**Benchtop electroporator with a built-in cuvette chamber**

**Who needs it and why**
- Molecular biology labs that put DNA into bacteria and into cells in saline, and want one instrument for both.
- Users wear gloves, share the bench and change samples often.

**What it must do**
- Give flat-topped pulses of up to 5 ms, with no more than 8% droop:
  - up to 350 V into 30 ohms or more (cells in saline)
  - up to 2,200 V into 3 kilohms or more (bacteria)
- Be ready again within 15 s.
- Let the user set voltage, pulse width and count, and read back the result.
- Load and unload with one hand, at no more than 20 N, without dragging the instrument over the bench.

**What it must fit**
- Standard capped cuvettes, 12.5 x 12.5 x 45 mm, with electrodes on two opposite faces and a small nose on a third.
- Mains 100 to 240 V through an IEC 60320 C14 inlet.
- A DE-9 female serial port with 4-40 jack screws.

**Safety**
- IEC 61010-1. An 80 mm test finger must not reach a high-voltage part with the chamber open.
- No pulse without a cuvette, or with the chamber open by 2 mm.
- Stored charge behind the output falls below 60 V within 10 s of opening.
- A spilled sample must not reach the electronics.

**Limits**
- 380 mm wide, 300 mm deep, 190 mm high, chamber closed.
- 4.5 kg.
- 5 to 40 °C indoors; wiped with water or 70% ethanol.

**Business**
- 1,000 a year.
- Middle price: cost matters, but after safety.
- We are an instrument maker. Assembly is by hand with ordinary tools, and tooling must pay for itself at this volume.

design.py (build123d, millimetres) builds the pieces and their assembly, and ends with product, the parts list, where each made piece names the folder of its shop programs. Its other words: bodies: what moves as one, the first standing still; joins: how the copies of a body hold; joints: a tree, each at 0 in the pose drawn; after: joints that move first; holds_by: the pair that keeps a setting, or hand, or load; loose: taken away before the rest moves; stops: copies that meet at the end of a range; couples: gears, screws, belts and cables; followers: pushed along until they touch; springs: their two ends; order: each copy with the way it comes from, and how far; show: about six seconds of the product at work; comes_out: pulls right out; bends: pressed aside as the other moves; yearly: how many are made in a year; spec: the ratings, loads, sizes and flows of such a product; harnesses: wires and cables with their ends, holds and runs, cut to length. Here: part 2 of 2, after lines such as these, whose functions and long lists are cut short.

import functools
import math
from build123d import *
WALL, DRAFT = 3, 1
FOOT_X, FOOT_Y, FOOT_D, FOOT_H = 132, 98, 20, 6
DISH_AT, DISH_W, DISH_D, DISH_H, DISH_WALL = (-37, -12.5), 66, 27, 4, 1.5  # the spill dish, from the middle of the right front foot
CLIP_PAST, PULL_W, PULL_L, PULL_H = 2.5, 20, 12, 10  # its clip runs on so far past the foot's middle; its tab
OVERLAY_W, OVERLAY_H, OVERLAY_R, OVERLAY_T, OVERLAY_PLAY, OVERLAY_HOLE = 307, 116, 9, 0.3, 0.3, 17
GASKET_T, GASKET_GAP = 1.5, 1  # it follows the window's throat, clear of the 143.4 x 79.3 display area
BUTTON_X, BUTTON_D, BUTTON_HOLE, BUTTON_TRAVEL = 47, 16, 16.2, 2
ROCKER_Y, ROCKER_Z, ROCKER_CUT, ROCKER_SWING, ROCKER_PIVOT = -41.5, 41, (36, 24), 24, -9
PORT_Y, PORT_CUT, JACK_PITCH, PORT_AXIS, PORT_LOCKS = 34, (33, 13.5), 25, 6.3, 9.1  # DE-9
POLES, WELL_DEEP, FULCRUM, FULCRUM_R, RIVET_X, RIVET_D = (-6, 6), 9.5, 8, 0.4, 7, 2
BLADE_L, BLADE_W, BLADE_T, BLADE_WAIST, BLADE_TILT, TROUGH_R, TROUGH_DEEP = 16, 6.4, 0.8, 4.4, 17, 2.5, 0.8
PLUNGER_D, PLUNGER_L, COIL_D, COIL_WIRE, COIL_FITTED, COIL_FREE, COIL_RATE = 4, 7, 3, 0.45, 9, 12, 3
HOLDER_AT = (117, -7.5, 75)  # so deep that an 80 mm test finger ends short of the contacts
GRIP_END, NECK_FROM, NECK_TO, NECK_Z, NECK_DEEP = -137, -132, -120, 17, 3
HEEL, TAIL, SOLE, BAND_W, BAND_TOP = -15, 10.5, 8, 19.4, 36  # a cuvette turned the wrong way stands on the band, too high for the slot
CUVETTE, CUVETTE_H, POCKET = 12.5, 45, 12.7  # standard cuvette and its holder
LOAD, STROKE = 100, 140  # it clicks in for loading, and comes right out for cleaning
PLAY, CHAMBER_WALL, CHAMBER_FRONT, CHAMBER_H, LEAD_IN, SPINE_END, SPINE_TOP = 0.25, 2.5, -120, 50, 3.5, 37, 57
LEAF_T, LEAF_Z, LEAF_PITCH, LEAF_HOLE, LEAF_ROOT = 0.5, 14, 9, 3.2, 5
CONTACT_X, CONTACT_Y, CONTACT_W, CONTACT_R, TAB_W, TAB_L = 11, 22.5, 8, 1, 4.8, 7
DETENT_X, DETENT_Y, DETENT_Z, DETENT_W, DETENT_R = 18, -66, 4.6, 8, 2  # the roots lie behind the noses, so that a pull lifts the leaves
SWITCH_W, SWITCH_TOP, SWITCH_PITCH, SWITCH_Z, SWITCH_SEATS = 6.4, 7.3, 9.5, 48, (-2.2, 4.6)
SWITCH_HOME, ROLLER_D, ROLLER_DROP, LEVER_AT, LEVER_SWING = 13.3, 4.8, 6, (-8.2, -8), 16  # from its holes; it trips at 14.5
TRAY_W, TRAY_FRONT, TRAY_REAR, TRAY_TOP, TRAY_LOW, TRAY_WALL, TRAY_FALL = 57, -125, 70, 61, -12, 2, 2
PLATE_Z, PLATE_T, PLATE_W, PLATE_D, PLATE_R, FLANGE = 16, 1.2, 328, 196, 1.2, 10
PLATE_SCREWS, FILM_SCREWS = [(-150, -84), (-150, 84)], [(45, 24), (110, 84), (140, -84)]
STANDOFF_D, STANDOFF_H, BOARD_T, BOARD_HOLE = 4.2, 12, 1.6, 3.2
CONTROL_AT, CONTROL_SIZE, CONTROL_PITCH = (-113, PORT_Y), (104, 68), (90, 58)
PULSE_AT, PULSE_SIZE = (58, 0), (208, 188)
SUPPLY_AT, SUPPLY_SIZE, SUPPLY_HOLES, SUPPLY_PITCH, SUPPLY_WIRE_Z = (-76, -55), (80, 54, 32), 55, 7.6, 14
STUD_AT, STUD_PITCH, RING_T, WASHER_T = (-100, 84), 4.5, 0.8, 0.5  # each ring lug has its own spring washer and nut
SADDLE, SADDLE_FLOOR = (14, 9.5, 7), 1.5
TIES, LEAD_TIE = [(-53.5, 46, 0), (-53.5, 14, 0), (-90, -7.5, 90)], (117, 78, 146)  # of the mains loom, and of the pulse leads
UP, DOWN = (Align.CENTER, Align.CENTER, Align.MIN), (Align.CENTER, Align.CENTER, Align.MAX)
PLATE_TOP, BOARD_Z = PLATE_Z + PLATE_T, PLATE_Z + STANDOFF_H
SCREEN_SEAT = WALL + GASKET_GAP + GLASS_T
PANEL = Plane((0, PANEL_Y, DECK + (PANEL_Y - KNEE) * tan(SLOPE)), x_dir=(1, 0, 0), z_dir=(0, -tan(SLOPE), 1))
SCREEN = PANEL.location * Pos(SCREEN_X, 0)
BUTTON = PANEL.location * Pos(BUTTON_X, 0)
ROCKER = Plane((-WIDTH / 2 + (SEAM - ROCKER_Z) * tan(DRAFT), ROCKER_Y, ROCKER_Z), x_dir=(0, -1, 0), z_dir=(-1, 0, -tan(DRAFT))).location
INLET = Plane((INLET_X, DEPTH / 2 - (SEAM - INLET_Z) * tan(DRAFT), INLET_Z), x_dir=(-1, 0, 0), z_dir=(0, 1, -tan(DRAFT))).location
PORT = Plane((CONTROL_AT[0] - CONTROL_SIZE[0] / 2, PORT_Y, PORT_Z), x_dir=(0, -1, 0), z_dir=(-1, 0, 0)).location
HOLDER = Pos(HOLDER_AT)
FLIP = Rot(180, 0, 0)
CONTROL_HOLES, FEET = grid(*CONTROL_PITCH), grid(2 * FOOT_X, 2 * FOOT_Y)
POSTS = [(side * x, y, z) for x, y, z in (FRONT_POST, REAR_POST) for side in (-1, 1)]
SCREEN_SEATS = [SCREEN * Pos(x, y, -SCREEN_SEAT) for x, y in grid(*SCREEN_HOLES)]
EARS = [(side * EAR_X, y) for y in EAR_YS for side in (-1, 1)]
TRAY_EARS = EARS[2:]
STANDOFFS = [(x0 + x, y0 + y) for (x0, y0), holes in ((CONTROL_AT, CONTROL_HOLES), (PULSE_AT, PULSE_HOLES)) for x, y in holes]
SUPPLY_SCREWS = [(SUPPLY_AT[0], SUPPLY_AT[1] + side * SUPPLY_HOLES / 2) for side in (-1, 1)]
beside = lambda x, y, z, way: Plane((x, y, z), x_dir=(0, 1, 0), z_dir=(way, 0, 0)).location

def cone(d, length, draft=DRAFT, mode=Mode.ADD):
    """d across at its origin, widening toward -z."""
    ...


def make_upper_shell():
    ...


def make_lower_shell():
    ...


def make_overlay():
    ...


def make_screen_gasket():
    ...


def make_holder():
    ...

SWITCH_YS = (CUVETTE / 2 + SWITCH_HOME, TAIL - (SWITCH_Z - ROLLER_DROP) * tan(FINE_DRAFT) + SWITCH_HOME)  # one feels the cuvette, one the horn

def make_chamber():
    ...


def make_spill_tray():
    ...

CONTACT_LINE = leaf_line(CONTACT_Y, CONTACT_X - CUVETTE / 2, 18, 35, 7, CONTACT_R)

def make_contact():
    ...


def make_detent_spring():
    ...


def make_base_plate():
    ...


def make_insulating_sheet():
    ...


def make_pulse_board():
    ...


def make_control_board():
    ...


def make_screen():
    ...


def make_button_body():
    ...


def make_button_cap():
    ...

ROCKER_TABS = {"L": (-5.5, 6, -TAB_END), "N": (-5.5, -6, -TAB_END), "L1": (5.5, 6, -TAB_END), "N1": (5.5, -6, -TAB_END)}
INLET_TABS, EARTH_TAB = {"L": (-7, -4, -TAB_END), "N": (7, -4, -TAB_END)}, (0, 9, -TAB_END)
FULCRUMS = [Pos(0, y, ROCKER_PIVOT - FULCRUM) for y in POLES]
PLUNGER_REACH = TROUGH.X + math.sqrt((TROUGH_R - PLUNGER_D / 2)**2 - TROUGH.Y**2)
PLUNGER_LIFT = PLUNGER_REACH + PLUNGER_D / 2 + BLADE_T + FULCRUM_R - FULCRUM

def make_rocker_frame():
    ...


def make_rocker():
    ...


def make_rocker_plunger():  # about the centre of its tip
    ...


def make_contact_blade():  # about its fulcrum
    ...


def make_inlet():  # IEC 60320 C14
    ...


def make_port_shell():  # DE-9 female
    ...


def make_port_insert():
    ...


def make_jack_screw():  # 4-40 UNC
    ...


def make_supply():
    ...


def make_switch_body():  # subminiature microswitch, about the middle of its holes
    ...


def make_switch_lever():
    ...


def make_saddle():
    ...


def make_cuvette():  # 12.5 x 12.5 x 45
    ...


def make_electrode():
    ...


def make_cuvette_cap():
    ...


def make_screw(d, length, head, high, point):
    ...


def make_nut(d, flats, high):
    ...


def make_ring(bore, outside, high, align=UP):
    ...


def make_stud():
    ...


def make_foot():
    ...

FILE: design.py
def make_spill_dish():  # about the foot that its clip springs round
    clip, front = FOOT_D * (0.42 + 0.08 * DISH_H / FOOT_H), DISH_AT[1] - DISH_D / 2
    with BuildPart() as room:
        with BuildSketch(Plane.XY.offset(DISH_H)):
            with Locations(DISH_AT):
                RectangleRounded(DISH_W - 2 * DISH_WALL, DISH_D - 2 * DISH_WALL, 1.5)
        extrude(amount=DISH_WALL - DISH_H, taper=DRAFT)
        with Locations((0, 0, DISH_H)):
            cone(2 * (clip + DISH_WALL), DISH_H, mode=Mode.SUBTRACT)
    with BuildPart() as dish:
        with BuildSketch():
            with Locations(DISH_AT):
                RectangleRounded(DISH_W, DISH_D, 3)
        extrude(amount=DISH_H, taper=DRAFT)
        with Locations((0, 0, DISH_H)):
            cone(2 * (clip + DISH_WALL), DISH_H)
        with Locations((0, CLIP_PAST, 0)):
            Box(2 * FOOT_D, FOOT_D, DISH_H, align=(Align.CENTER, Align.MIN, Align.MIN), mode=Mode.SUBTRACT)
        with Locations((DISH_AT[0], front + 1, 0)):
            Box(PULL_W, PULL_L, DISH_WALL, align=(Align.CENTER, Align.MAX, Align.MIN))
        with BuildSketch(Plane.XY.offset(DISH_WALL)):
            with Locations((DISH_AT[0], front + 1 - PULL_L)):
                Rectangle(PULL_W, 2, align=(Align.CENTER, Align.MIN))
        extrude(amount=PULL_H - DISH_WALL, taper=DRAFT)
        add(room.part, mode=Mode.SUBTRACT)
        with Locations((0, 0, DISH_H)):
            cone(2 * clip, DISH_H, -DRAFT, Mode.SUBTRACT)
    return dish.part


ROCKER_OFF = ROCKER * Pos(0, 0, ROCKER_PIVOT) * Rot(0, ROCKER_SWING / 2, 0)
PLUNGERS = [ROCKER_OFF * Pos(0, y, -PLUNGER_REACH) for y in POLES]
BLADES = [ROCKER * fulcrum * Rot(0, -BLADE_TILT, 0) for fulcrum in FULCRUMS]
CUVETTE_AT = HOLDER * Pos(0, 0, SOLE)
SWITCHES = [HOLDER * beside(x + math.copysign(SWITCH_W / 2, x), y, SWITCH_Z, -1) for x, y in zip(SWITCH_SEATS, SWITCH_YS)]
SWITCH_SCREWS = [HOLDER * beside(x + math.copysign(SWITCH_W, x), y, SWITCH_Z + k * SWITCH_PITCH / 2, math.copysign(1, x))
                 for x, y in zip(SWITCH_SEATS, SWITCH_YS) for k in (-1, 1)]
leaf_seats = lambda x, y, z: [HOLDER * Plane((side * x, y, z), x_dir=(0, -1, 0), z_dir=(side, 0, 0)).location for side in (-1, 1)]
CONTACTS, DETENTS = leaf_seats(CONTACT_X, CONTACT_Y, LEAF_Z), leaf_seats(DETENT_X, DETENT_Y, DETENT_Z)
SUPPLY = Location((*SUPPLY_AT, PLATE_TOP), 90)
SCREEN_SCREWS = [seat * Pos(0, 0, -BOARD_T) * FLIP for seat in SCREEN_SEATS]
SADDLES = [*[screw * Rot(0, 0, turn) for screw, turn in zip(SCREEN_SCREWS[1::2], (45, 90))], Pos(LEAD_TIE) * FLIP, *[Location((x, y, PLATE_TOP), turn) for x, y, turn in TIES]]

if __name__ == "__main__":
    short_tapping, tapping, long_tapping = [make_screw(2.9, length, 5.5, 2.4, 2.3) for length in (6.5, 9.5, 13)]
    m3 = make_screw(3, 5, 5.6, 2.4, 0.36)
    assembly = Compound(children=[
        Location() * make_lower_shell(),  # Lower shell-1
        Location() * make_upper_shell(),  # Upper shell-1
        *[Pos(x, y, FOOT_H) * make_foot() for x, y in FEET],  # Foot
        Pos(*FEET[2], 0) * make_spill_dish(),  # Spill dish-1
        *[Pos(post) * FLIP * make_ring(4, 5, 8, DOWN) for post in POSTS],  # Insert
        *[Pos(x, y, z - WALL) * FLIP * make_screw(4, 10, 8, 3.1, 0.48) for x, y, z in POSTS],  # Case screw
        PANEL.location * Pos(0, 0, -OVERLAY_T) * make_overlay(),  # Overlay-1
        SCREEN * Pos(0, 0, -WALL - GASKET_T) * make_screen_gasket(),  # Screen gasket-1
        SCREEN * Pos(0, 0, -WALL - GASKET_GAP) * make_screen(),  # Touchscreen-1
        *[screw * tapping for screw in SCREEN_SCREWS[::2]],  # Tapping screw
        *[seat * make_saddle() for seat in SADDLES],  # Tie saddle
        *[seat * Pos(0, 0, SADDLE_FLOOR) * tapping for seat in SADDLES],  # Tapping screw
        BUTTON * make_button_body(),  # Button body-1
        BUTTON * make_button_cap(),  # Button cap-1
        BUTTON * Pos(0, 0, -WALL) * FLIP * make_nut(BUTTON_D, 19, 3),  # Button nut-1
        HOLDER * make_holder(),  # Holder-1
        CUVETTE_AT * make_cuvette(),  # Cuvette-1
        *[CUVETTE_AT * Rot(0, 0, turn) * make_electrode() for turn in (180, 0)],  # Cuvette electrode
        CUVETTE_AT * Pos(0, 0, CUVETTE_H) * make_cuvette_cap(),  # Cuvette cap-1
        HOLDER * make_chamber(),  # Chamber-1
        *[HOLDER * Pos(x, y, CHAMBER_H - CHAMBER_WALL) * FLIP * tapping for x, y in EARS[:2]],  # Tapping screw
        HOLDER * make_spill_tray(),  # Spill tray-1
        *[HOLDER * Pos(x, y, CHAMBER_H - CHAMBER_WALL - TRAY_WALL) * FLIP * long_tapping for x, y in TRAY_EARS],  # Chamber screw
        *[seat * make_contact() for seat in CONTACTS],  # Contact
        *[seat * Pos(-k * LEAF_PITCH, 0, LEAF_T) * tapping for seat in CONTACTS for k in (0, 1)],  # Tapping screw
        *[seat * make_detent_spring() for seat in DETENTS],  # Detent spring
        *[seat * Pos(-k * LEAF_PITCH, 0, LEAF_T) * short_tapping for seat in DETENTS for k in (0, 1)],  # Detent screw
        *[switch * make_switch_body() for switch in SWITCHES],  # Interlock switch
        *[switch * make_switch_lever() for switch in SWITCHES],  # Interlock lever
        *[screw * make_screw(2.2, 13, 4.2, 1.8, 1.8) for screw in SWITCH_SCREWS],  # Switch screw
        ROCKER * make_rocker_frame(),  # Rocker frame-1
        ROCKER_OFF * make_rocker(),  # Rocker-1
        *[plunger * make_rocker_plunger() for plunger in PLUNGERS],  # Rocker plunger
        *[plunger * make_ring(COIL_D - 2 * COIL_WIRE, COIL_D, COIL_FITTED) for plunger in PLUNGERS],  # Rocker spring
        *[blade * make_contact_blade() for blade in BLADES],  # Contact blade
        INLET * make_inlet(),  # Mains inlet-1
        Pos(0, 0, PLATE_Z) * make_base_plate(),  # Base plate-1
        *[Pos(x, y, PLATE_TOP) * tapping for x, y in PLATE_SCREWS + FILM_SCREWS],  # Tapping screw
        *[Pos(x, y, PLATE_Z) * make_ring(3, STANDOFF_D, STANDOFF_H) for x, y in STANDOFFS],  # Standoff
        Pos(*STUD_AT, PLATE_Z) * make_stud(),  # Earth stud-1
        *[Pos(*STUD_AT, PLATE_TOP + STUD_PITCH * k + RING_T) * make_ring(4.3, 9, WASHER_T) for k in (0, 1)],  # Earth washer
        *[Pos(*STUD_AT, PLATE_TOP + STUD_PITCH * k + RING_T + WASHER_T) * make_nut(4, 7, 3.2) for k in (0, 1)],  # Earth nut
        SUPPLY * make_supply(),  # Power supply-1
        *[Pos(x, y, PLATE_Z) * FLIP * m3 for x, y in SUPPLY_SCREWS],  # Machine screw
        Pos(*PULSE_AT, PLATE_TOP) * make_insulating_sheet(),  # Insulating sheet-1
        Pos(*PULSE_AT, BOARD_Z) * make_pulse_board(),  # Pulse board-1
        Pos(*CONTROL_AT, BOARD_Z) * make_control_board(),  # Control board-1
        *[Pos(x, y, BOARD_Z + BOARD_T) * m3 for x, y in STANDOFFS],  # Machine screw
        PORT * make_port_shell(),  # Port shell-1
        PORT * make_port_insert(),  # Port insert-1
        *[PORT * Pos(k * JACK_PITCH / 2, 0, 1) * make_jack_screw() for k in (-1, 1)],  # Jack screw
    ])

at = lambda place, *point: [round(v, 2) for v in (place * Pos(*point)).position]
way = lambda place, *toward: [round(v, 4) for v in (place * Pos(*toward)).position - place.position]
copies = lambda name, last, first=1: [f"{name}-{k}" for k in range(first, last + 1)]
put = lambda names, toward, travel: {"put": names if isinstance(names, list) else [names], "from": toward, "travel": travel}
thread = lambda male, d, pitch, z0, z1, x=0: {"male": male, "d": d, "pitch": pitch, "from": [x, 0, z0], "to": [x, 0, z1]}
made = lambda folder, material, finish, **more: {"folder": folder, "material": material, "finish": finish, **more}
bought = lambda name, finish, material, grams, **more: {"bought": name, "finish": finish, "material": material, "grams": grams, **more}
ABOVE, BELOW, LEFT, RIGHT, FRONT, REAR = [0, 0, 1], [0, 0, -1], [-1, 0, 0], [1, 0, 0], [0, -1, 0], [0, 1, 0]
OUTSIDE, INSIDE = way(BUTTON, 0, 0, 1), way(BUTTON, 0, 0, -1)
WHITE, BLUE = "#f0f0f2 plastic", "#1468d2 plastic"
PUSH = "momentary push button 16 mm, stainless, IP65, 24 V 2 A"
MAINS = f"rocker switch, two-pole, snap-in, 250 V 16 A, 6 N, with compression springs {COIL_WIRE} x {COIL_D}, free length {COIL_FREE}, {COIL_RATE} N/mm"
DSUB, MICRO, WARE = "D-sub DE-9 female, right-angle", "subminiature microswitch with roller lever, 125 V 3 A", "electroporation cuvette 12.5 x 12.5 x 45, 2 mm gap"
socket = lambda board, ref: {"board": f"{board} board-1", "ref": ref}
tabs = lambda on, by, place, out, **pins: {"on": on, "by": by, "at": at(place, *[sum(c) / len(pins) for c in zip(*pins.values())]),
                                           "out": way(place, *out), "pins": {name: at(place, *pin) for name, pin in pins.items()}}
terminals = lambda **ways: tabs("Power supply-1", "ferrule", SUPPLY, LEFT, **{name: (-SUPPLY_SIZE[0] / 2, k * SUPPLY_PITCH, SUPPLY_WIRE_Z) for name, k in ways.items()})
lug = lambda k, out: {"on": "Earth stud-1", "by": "ring M4", "at": [*STUD_AT, PLATE_TOP + k * STUD_PITCH], "out": out, "row": ABOVE}
tie = lambda k, d, along: {"tie": f"Tie saddle-{k}", "at": at(SADDLES[k - 1], 0, 0, SADDLE[2] + d / 2), "along": along}
LINK = "GND SAFE LOADED CHARGE_LOW CHARGE_HIGH PULSE ARM VSENSE VOUT ISENSE"  # from board to board
LID = {"GND": "screen.4", "+5V": "screen.1", "TO_SCREEN": "screen.2", "FROM_SCREEN": "screen.3", "BUTTON": "button.A", "+24V": "holder.COM",
       "SAFE": "holder.NO", "LOADED": "cuvette.NO"}  # one plug serves the whole lid
COLOURS, AMPS = "black red orange yellow green blue violet grey white brown".split(), {"+5V": 0.5, "GND": 0.5, "+24V": 0.2, "SAFE": 0.1, "LOADED": 0.1}

act = lambda name, joint, grip, point, by, curve, source="worked": {
    "act": name, "joint": joint, "from": curve[0][0], "to": curve[-1][0], "grip": grip, "at": point, "hold": "Lower shell-1", "by": by, "curve": curve, "source": source}
GRIP, CAP = at(HOLDER, 0, (NECK_FROM + NECK_TO) / 2, 40), at(CUVETTE_AT, 0, 0, CUVETTE_H - 2)
SPRINGS = [["Contact-1", "Cuvette electrode-1"], ["Contact-2", "Cuvette electrode-2"], ["Detent spring-1", "Holder-1"], ["Detent spring-2", "Holder-1"]]
HOLDER_DRAG = [*SPRINGS, "the interlock switches' own springs"]
ROCKER_INSIDE = [copy for name in ("Rocker plunger", "Rocker spring", "Contact blade") for copy in copies(name, 2)]
PLUNGER_ON_BLADE = [[f"Rocker plunger-{k}", f"Contact blade-{k}"] for k in (1, 2)]  # the greased tip lies in the trough like a tooth, and tips the blade

HARNESSES = [
    {"name": "Earth lead", "after": "Mains inlet-1",
     "ends": {"inlet": tabs("Mains inlet-1", "spade 6.3", INLET, BELOW, PE=EARTH_TAB), "stud": lug(0, LEFT)},
     "runs": [["inlet", 115, [-75, 72, 70], [-120, 80, 45], "stud"]],
     "wires": [["PE", "inlet.PE", "stud.1", "0.75 mm2 green-yellow"]]},
    {"name": "Mains loom", "after": "Earth nut-1",
     "ends": {"inlet": tabs("Mains inlet-1", "spade 6.3", INLET, BELOW, **INLET_TABS),
              "switch": tabs("Rocker frame-1", "spade 6.3", ROCKER, BELOW, **ROCKER_TABS),
              "supply": terminals(L=2, N=1, PE=0), "stud": lug(1, RIGHT)},
     "holds": {"tie1": tie(4, 6, FRONT), "tie2": tie(5, 6, FRONT), "tie3": tie(6, 6, LEFT),
               "merge": {"at": [-53.5, 60, 30], "along": FRONT}, "fork": {"at": [-112, -22, 30], "along": FRONT}},
     "runs": [["inlet", 40, "merge"], ["stud", 50, "merge"], {"via": ["merge", 15, "tie1", 32, "tie2", 48, "tie3", 28, "fork"], "cover": "sleeve"},
              ["fork", 34, "switch"], {"via": ["fork", 125, [-112, -95, 32], [-100, -113, 32], "supply"], "cover": "sleeve"}],
     "wires": [["L", "inlet.L", "switch.L", "0.75 mm2 brown", 0.7], ["N", "inlet.N", "switch.N", "0.75 mm2 blue", 0.7],
               ["L1", "switch.L1", "supply.L", "0.75 mm2 brown", 0.7], ["N1", "switch.N1", "supply.N", "0.75 mm2 blue", 0.7],
               ["PE", "stud.1", "supply.PE", "0.75 mm2 green-yellow"]]},
    {"name": "Supply lead", "after": "Pulse board-1",
     "ends": {"supply": terminals(minus=-1, plus=-2), "control": socket("Control", "J1"), "pulse": socket("Pulse", "J2")},
     "holds": {"fork": {"at": [-62, -40, 62], "along": REAR}},
     "runs": [{"via": ["supply", 105, [-64, -112, 48], [-64, -90, 60], "fork"], "cover": "sleeve"}, ["fork", 70, "control"], ["fork", 55, "pulse"]],
     "wires": [[net, f"supply.{pole}", f"{board}.{pin}", f"AWG20 {colour}", amps] for board, amps in (("control", 0.4), ("pulse", 2))
               for net, pole, pin, colour in (("VIN", "plus", 1, "red"), ("GND", "minus", 2, "black"))]},
    {"name": "Board link", "after": "Pulse board-1",
     "ends": {"control": socket("Control", "J5"), "pulse": socket("Pulse", "J1")},
     "runs": [["control", 80, [-54, 22, 65], "pulse"]],
     "wires": [[net, f"control.{k}", f"pulse.{k}", f"AWG24 {colour}", AMPS.get(net, 0.02)] for k, (net, colour) in enumerate(zip(LINK.split(), COLOURS), 1)]},
    {"name": "Lid loom", "after": "@chamber",  # its service loop lets the lid lie behind the base, and folds up away from the high voltage
     "ends": {**{name: tabs(f"Interlock switch-{k}", "solder", SWITCHES[k - 1], RIGHT, COM=(6, -8, 0), NO=(6, 0, 0)) for k, name in ((1, "cuvette"), (2, "holder"))},
              "button": tabs("Button body-1", "solder", BUTTON, BELOW, A=(-3, 0, -25), B=(3, 0, -25)),
              "screen": {"on": "Touchscreen-1", "by": "JST XH 4", "at": at(SCREEN, 60, 0, -SCREEN_SEAT - BOARD_T - 7), "out": INSIDE, "row": way(SCREEN, *REAR)},
              "control": {**socket("Control", "J3"), "after": "@top"}},
     "holds": {"switches": {"at": [104, 36, 142], "along": LEFT}, "start": {"at": [45, 90, 143], "along": LEFT}, "tie1": tie(2, 5, LEFT),
               "panel": {"at": [-25, 94, 141], "along": LEFT}, "tie2": tie(1, 6, way(SADDLES[0], 0, 1, 0))},
     "runs": [["cuvette", 28, "switches"], ["holder", 34, "switches"], ["button", 55, "start"], ["screen", 65, "panel"],
              {"via": ["switches", 88, "start", 26, "tie1", 50, "panel", 135, "tie2", 240, [-152, 40, 115], [-138, 0, 100], [-105, 20, 85], "control"], "cover": "braid"}],
     "wires": [*[[net, f"control.{k}", pin, f"AWG24 {colour}", AMPS.get(net, 0.02)] for k, ((net, pin), colour) in enumerate(zip(LID.items(), COLOURS), 1)],
               ["GND", "control.9", "button.B", "AWG24 black", 0.02], ["+24V", "holder.COM", "cuvette.COM", "AWG24 blue", 0.1]]},
    {"name": "Pulse leads", "after": "@chamber",
     "ends": {**{f"contact{k}": tabs(f"Contact-{k}", "spade 4.8", CONTACTS[k - 1], LEFT, tab=(CONTACT_LINE[0].X - TAB_L, 0, LEAF_T / 2)) for k in (1, 2)},
              "minus": {**socket("Pulse", "J4"), "after": "@top"}, "plus": {**socket("Pulse", "J3"), "after": "@top"}},
     "holds": {"pair": {"at": [117, 55, 112], "along": ABOVE}, "tie": tie(3, 5, REAR), "fork": {"at": [140, 110, 58], "along": BELOW}},
     "runs": [["contact1", 34, "pair"], ["contact2", 34, "pair"], ["fork", 45, "minus"], ["fork", 45, "plus"],
              {"via": ["pair", 52, [117, 58, 140], "tie", 190, [135, 100, 130], [155, 75, 110], [140, 72, 88], [138, 105, 80], "fork"], "cover": "sleeve"}],
     "wires": [["OUT_N", "minus.1", "contact1.tab", "AWG20 silicone 5000 V black", 1], ["OUT_P", "plus.1", "contact2.tab", "AWG20 silicone 5000 V red", 1]]},
]

product = {
    "name": "Benchtop electroporator",
    "yearly": 1000,
    "pieces": {
        "Lower shell": made("lower_shell", "ABS V0", WHITE),
        "Upper shell": made("upper_shell", "ABS V0", WHITE),
        "Overlay": made("overlay", "PET", BLUE),
        "Screen gasket": made("screen_gasket", "foam", "black foam"),
        "Holder": made("holder", "PC-ABS V0", BLUE),
        "Chamber": made("chamber", "PC V0", "dark grey plastic"),
        "Spill tray": made("spill_tray", "PC-ABS V0", "dark grey plastic"),
        "Spill dish": made("spill_dish", "PC-ABS V0", BLUE),
        "Contact": made("contact", "phosphor bronze", "nickel", flexible=True),
        "Detent spring": made("detent_spring", "stainless spring steel 301", "stainless steel", flexible=True),
        "Base plate": made("base_plate", "galvanised steel DX51D", "zinc steel"),
        "Insulating sheet": made("insulating_sheet", "PC V0", "black plastic"),
        "Pulse board": made("pulse_board", "FR4", "green plastic"),
        "Control board": made("control_board", "FR4", "green plastic"),
        "Touchscreen": bought("6.5 inch serial touchscreen display 5 V 2.5 W", "#666a7e plastic", "glass", 260),
        "Button body": bought(PUSH, "stainless steel", "stainless steel 304", 12, threads=[thread(True, BUTTON_D, 1, -1, -13)]),
        "Button cap": bought(PUSH, "stainless steel", "stainless steel 304", 3),
        "Button nut": bought("panel nut M16x1", "nickel", "brass C360", 3, threads=[thread(False, BUTTON_D, 1, 0, 3)]),
        "Rocker frame": bought(MAINS, "black plastic", "PA6", 12),
        "Rocker": bought(MAINS, "#d01818 plastic", "PC", 3),
        "Rocker plunger": bought(MAINS, "white plastic", "PA6", 0.06),
        "Rocker spring": bought(MAINS, "zinc steel", "spring steel", 0.1),
        "Contact blade": bought(MAINS, "silver", "copper", 0.7),
        "Mains inlet": bought("mains inlet IEC C14, snap-in, 250 V 10 A, with fuse T2 A", "black plastic", "PA6", 16),
        "Power supply": bought("enclosed power supply, 100-240 V ac in, 24 V dc 60 W out", "aluminium", "aluminium 5052-H32", 200,
                               threads=[thread(False, 3, 0.5, 0, 5, k * SUPPLY_HOLES / 2) for k in (-1, 1)]),
        "Interlock switch": bought(MICRO, "black plastic", "PBT-GF30", 2),
        "Interlock lever": bought(MICRO, "white plastic", "acetal (POM)", 0.2),
        "Tie saddle": bought("screw-on cable tie saddle", "white plastic", "PA6", 0.6),
        "Port shell": bought(DSUB, "nickel", "steel DC01", 4),
        "Port insert": bought(DSUB, "black plastic", "PBT-GF30", 6, threads=[thread(False, 2.84, 0.635, 0, -6, k * JACK_PITCH / 2) for k in (-1, 1)]),
        "Jack screw": bought("D-sub jack screw 4-40", "nickel", "brass C360", 1, threads=[thread(True, 2.84, 0.635, 0, -5.5)]),
        "Cuvette": bought(WARE, "clear", "PC", 2.5, prop=True),
        "Cuvette electrode": bought(WARE, "aluminium", "aluminium 6063-T6", 2, prop=True),
        "Cuvette cap": bought(WARE, "green plastic", "HDPE", 0.5, prop=True),
        "Foot": {"bought": "FOOT 20x6"},
        "Insert": {"bought": "INSERT M4x8"},
        "Case screw": {"bought": "ISO7045 M4x10"},
        "Machine screw": {"bought": "ISO7045 M3x5"},
        "Tapping screw": {"bought": "TAPPING 2.9x9.5"},
        "Chamber screw": {"bought": "TAPPING 2.9x13"},
        "Detent screw": {"bought": "TAPPING 2.9x6.5"},
        "Switch screw": {"bought": "TAPPING 2.2x13"},
        "Standoff": {"bought": "STANDOFF M3x12"},
        "Earth stud": {"bought": "STUD M4x16"},
        "Earth washer": {"bought": "DIN137 M4"},
        "Earth nut": {"bought": "ISO4032 M4"},
    },
    "bodies": {"case": ["Lower shell-1"], "holder": ["Holder-1"], "cuvette": ["Cuvette-1", *copies("Cuvette electrode", 2), "Cuvette cap-1"],  # the cap pulls off for filling
               "button": ["Button cap-1"], "rocker": ["Rocker-1", *copies("Rocker spring", 2)], "cuvette lever": ["Interlock lever-1"], "holder lever": ["Interlock lever-2"],
               **{f"plunger {k}": [f"Rocker plunger-{k}"] for k in (1, 2)}, **{f"blade {k}": [f"Contact blade-{k}"] for k in (1, 2)}},
    "joins": [
        *[[foot, "Lower shell-1", "glue"] for foot in copies("Foot", 4)],
        *[[insert, "Upper shell-1", "press"] for insert in copies("Insert", 4)],
        *[[part, "Base plate-1", "press"] for part in (*copies("Standoff", len(STANDOFFS)), "Earth stud-1")],  # self-clinching
        ["Overlay-1", "Upper shell-1", "glue"], ["Screen gasket-1", "Upper shell-1", "glue"], ["Insulating sheet-1", "Base plate-1", "glue"],
        ["Rocker frame-1", "Lower shell-1", "snap"], ["Mains inlet-1", "Lower shell-1", "snap"], ["Spill dish-1", "Foot-3", "snap"], ["Port insert-1", "Control board-1", "solder"],
    ],
    "joints": [
        {"name": "holder", "type": "slide", "on": "case", "moves": "holder", "at": list(HOLDER_AT), "axis": FRONT, "range": [0, STROKE],
         "comes_out": True, "holds_by": ["Detent spring-1", "Holder-1"]},
        {"name": "cuvette", "type": "slide", "on": "holder", "moves": "cuvette", "at": at(CUVETTE_AT, 0, 0, 0), "axis": ABOVE, "range": [0, 70],
         "loose": True, "after": {"holder": LOAD}},
        {"name": "cuvette interlock", "type": "hinge", "on": "case", "moves": "cuvette lever", "at": at(SWITCHES[0], *LEVER_AT, 0), "axis": LEFT, "range": [0, LEVER_SWING],
         "after": {"holder": LOAD}},  # the seated cuvette holds it back against the switch's own spring, 0.5 N
        {"name": "holder interlock", "type": "hinge", "on": "case", "moves": "holder lever", "at": at(SWITCHES[1], *LEVER_AT, 0), "axis": LEFT, "range": [0, LEVER_SWING]},
        {"name": "start", "type": "slide", "on": "case", "moves": "button", "at": at(BUTTON, 0, 0, 0), "axis": INSIDE, "range": [0, BUTTON_TRAVEL]},
        {"name": "power", "type": "hinge", "on": "case", "moves": "rocker", "at": at(ROCKER, 0, 0, ROCKER_PIVOT), "axis": way(ROCKER, 0, -1, 0),
         "range": [0, ROCKER_SWING], "holds_by": PLUNGER_ON_BLADE[0]},
        *[{"name": f"plunger {k}", "type": "slide", "on": "rocker", "moves": f"plunger {k}", "at": at(plunger, 0, 0, 0), "axis": way(plunger, *ABOVE),
           "range": [0, round(PLUNGER_LIFT, 2)]} for k, plunger in enumerate(PLUNGERS, 1)],
        *[{"name": f"blade {k}", "type": "hinge", "on": "case", "moves": f"blade {k}", "at": at(blade, 0, 0, 0), "axis": way(blade, *REAR),
           "range": [0, 2 * BLADE_TILT]} for k, blade in enumerate(BLADES, 1)],
    ],
    "stops": [{"joint": "holder", "at": 0, "between": ["Holder-1", "Chamber-1"]},
              {"joint": "start", "at": BUTTON_TRAVEL, "between": ["Button cap-1", "Button body-1"]},
              *[{"joint": "power", "at": end, "between": ["Rocker-1", "Rocker frame-1"]} for end in (0, ROCKER_SWING)],
              *[{"joint": f"blade {k}", "at": end, "between": [f"Contact blade-{k}", "Rocker frame-1"]} for k in (1, 2) for end in (0, 2 * BLADE_TILT)]],
    "followers": [{"joint": "holder interlock", "between": ["Interlock lever-2", "Holder-1"], "toward": 1},  # by the switch's own spring, 0.5 N
                  *[{"joint": f"plunger {k}", "between": pair, "toward": -1} for k, pair in enumerate(PLUNGER_ON_BLADE, 1)]],
    "couples": [{"follows": f"blade {k}", "drive": "power", "ratio": 2 * BLADE_TILT / ROCKER_SWING, "between": pair[::-1]} for k, pair in enumerate(PLUNGER_ON_BLADE, 1)],
    "springs": [{"copy": f"Rocker spring-{k}", "from": [f"plunger {k}", at(plunger, 0, 0, 0)], "to": ["rocker", at(plunger, 0, 0, COIL_FITTED)]}
                for k, plunger in enumerate(PLUNGERS, 1)],
    "bends": SPRINGS,
    "harnesses": HARNESSES,
    "order": [
        {"put": ["Lower shell-1"]},
        put(copies("Foot", 4), BELOW, 10),
        {"group": "chassis", "steps": [
            {"put": ["Base plate-1"]},
            put([*copies("Standoff", len(STANDOFFS)), "Earth stud-1"], BELOW, 20),
            put("Insulating sheet-1", ABOVE, 20),
            put("Power supply-1", ABOVE, 20),
            put(copies("Machine screw", 2), BELOW, 10)]},
        put("@chassis", ABOVE, 120),
        put(copies("Tie saddle", 6, 4), ABOVE, 120),
        put([*copies("Tapping screw", 8, 6), *copies("Tapping screw", 19, 15)], ABOVE, 120),
        {"group": "control", "steps": [
            {"put": ["Control board-1"]},
            put(["Port insert-1", "Port shell-1"], ABOVE, 15),
            put(copies("Jack screw", 2), LEFT, 15)]},
        {"put": ["@control"], "path": [[9, 0, 2], [0, 0, 110]]},
        put(copies("Machine screw", 6, 3), ABOVE, 110),
        put(["Rocker frame-1", "Rocker-1", *ROCKER_INSIDE], way(ROCKER, 0, 0, 1), 35),
        put("Mains inlet-1", way(INLET, 0, 0, 1), 35),
        *[put(f"Earth {part}-{k}", ABOVE, 110) for k in (1, 2) for part in ("washer", "nut")],
        put("Pulse board-1", ABOVE, 110),
        put(copies("Machine screw", 2 + len(STANDOFFS), 7), ABOVE, 110),
        {"group": "top", "steps": [
            {"put": ["Upper shell-1"]},
            put(copies("Insert", 4), BELOW, 70),
            put("Overlay-1", OUTSIDE, 10),
            {"put": ["Screen gasket-1"], "path": [way(BUTTON, 0, 0, -10), [0, 0, -110]]},
            {"put": ["Touchscreen-1"], "path": [way(BUTTON, 0, 0, -8), [18, 0, 0], [0, 0, -110]]},
            put(copies("Tie saddle", 2), INSIDE, 20),
            put(copies("Tapping screw", 4), INSIDE, 20),
            put("Tie saddle-3", BELOW, 70),
            put("Tapping screw-5", BELOW, 70),
            put(["Button body-1", "Button cap-1"], OUTSIDE, 30),
            put("Button nut-1", INSIDE, 100),
            {"group": "chamber", "steps": [
                {"put": ["Chamber-1"]},
                put(["Contact-1", "Detent spring-1"], LEFT, 30),
                put(["Contact-2", "Detent spring-2"], RIGHT, 30),
                *[put([f"Interlock switch-{k}", f"Interlock lever-{k}"], REAR, 35) for k in (1, 2)],
                put([*copies("Tapping screw", 12, 11), *copies("Detent screw", 2), *copies("Switch screw", 2)], LEFT, 30),
                put([*copies("Tapping screw", 14, 13), *copies("Detent screw", 4, 3), *copies("Switch screw", 4, 3)], RIGHT, 30)]},
            put("@chamber", BELOW, 70),
            put(copies("Tapping screw", 10, 9), BELOW, 80),
            put("Spill tray-1", BELOW, 80),
            put(copies("Chamber screw", 4), BELOW, 80)]},
        put("@top", ABOVE, 80),
        put(copies("Case screw", 4), BELOW, 130),
        {"group": "slide", "steps": [
            {"put": ["Holder-1"]},
            put(["Cuvette-1", *copies("Cuvette electrode", 2), "Cuvette cap-1"], ABOVE, 60)]},
        put("@slide", FRONT, STROKE + 10),
        put("Spill dish-1", FRONT, 50),
    ],
    "spec": {
        "size": [343, 269, 171], "grams": 3700, "volts": 230, "watts": 60, "ip": 20, "range_c": [5, 40],
        "mates": [["Holder-1", "cuvette holder"], ["Cuvette-1", "cuvette"]],
        "wetted": ["Cuvette-1", *copies("Cuvette electrode", 2)], "meets": ["water", "ethanol"],
        "acts": [
            act("switch on", "power", "Rocker-1", at(ROCKER_OFF, -8, 0, 8.8), [*copies("Rocker spring", 2), *PLUNGER_ON_BLADE],
                [[0, 3.8], [1.1, 6.1], [6, 3.5], [12, 1], [15, 0], [22.5, -2.6], [ROCKER_SWING, -0.7]]),
            act("drawer", "holder", "Holder-1", GRIP, HOLDER_DRAG,
                [[0, 10], [0.6, 12.4], [2.3, 3.9], [4, 4.8], [10, 4.6], [12, 3.4], [LOAD - 7, 3.4], [LOAD - 5, 0.5], [LOAD, 0.5]]),
            act("load cuvette", "cuvette", "Cuvette cap-1", CAP, [["Cuvette-1", "Holder-1"]], [[70, -0.1], [0, -0.1]]),
            act("push holder home", "holder", "Holder-1", GRIP, HOLDER_DRAG,
                [[LOAD, 6], [LOAD - 5, 9], [LOAD - 7, 4], [13, 4], [11.5, 8], [10, 5.4], [4, 5.7], [2.3, 6.7], [1, 0], [0.6, -1.9], [0, -0.9]]),
            act("key press", "start", "Button cap-1", at(BUTTON, 0, 0, 4), ["the button's own spring"], [[0, 2.5], [1.5, 4], [BUTTON_TRAVEL, 5]],
                source="usual for such a button"),
            act("tube from hole", "cuvette", "Cuvette cap-1", CAP, [["Cuvette-1", "Holder-1"]], [[0, 0.1], [70, 0.1]]),
        ]},
    "show": [
        {"move": {"power": ROCKER_SWING}, "seconds": 0.4},
        {"move": {"holder": LOAD, "cuvette interlock": LEVER_SWING}, "seconds": 1.1},
        {"move": {"cuvette": 30}, "seconds": 0.8},
        {"move": {"cuvette": 0}, "seconds": 0.8},
        {"move": {"holder": 0, "cuvette interlock": 0}, "seconds": 1.1},
        {"move": {"start": BUTTON_TRAVEL}, "seconds": 0.4},
        {"light": True, "seconds": 1},
        {"move": {"start": 0}, "seconds": 0.4},
    ],
}
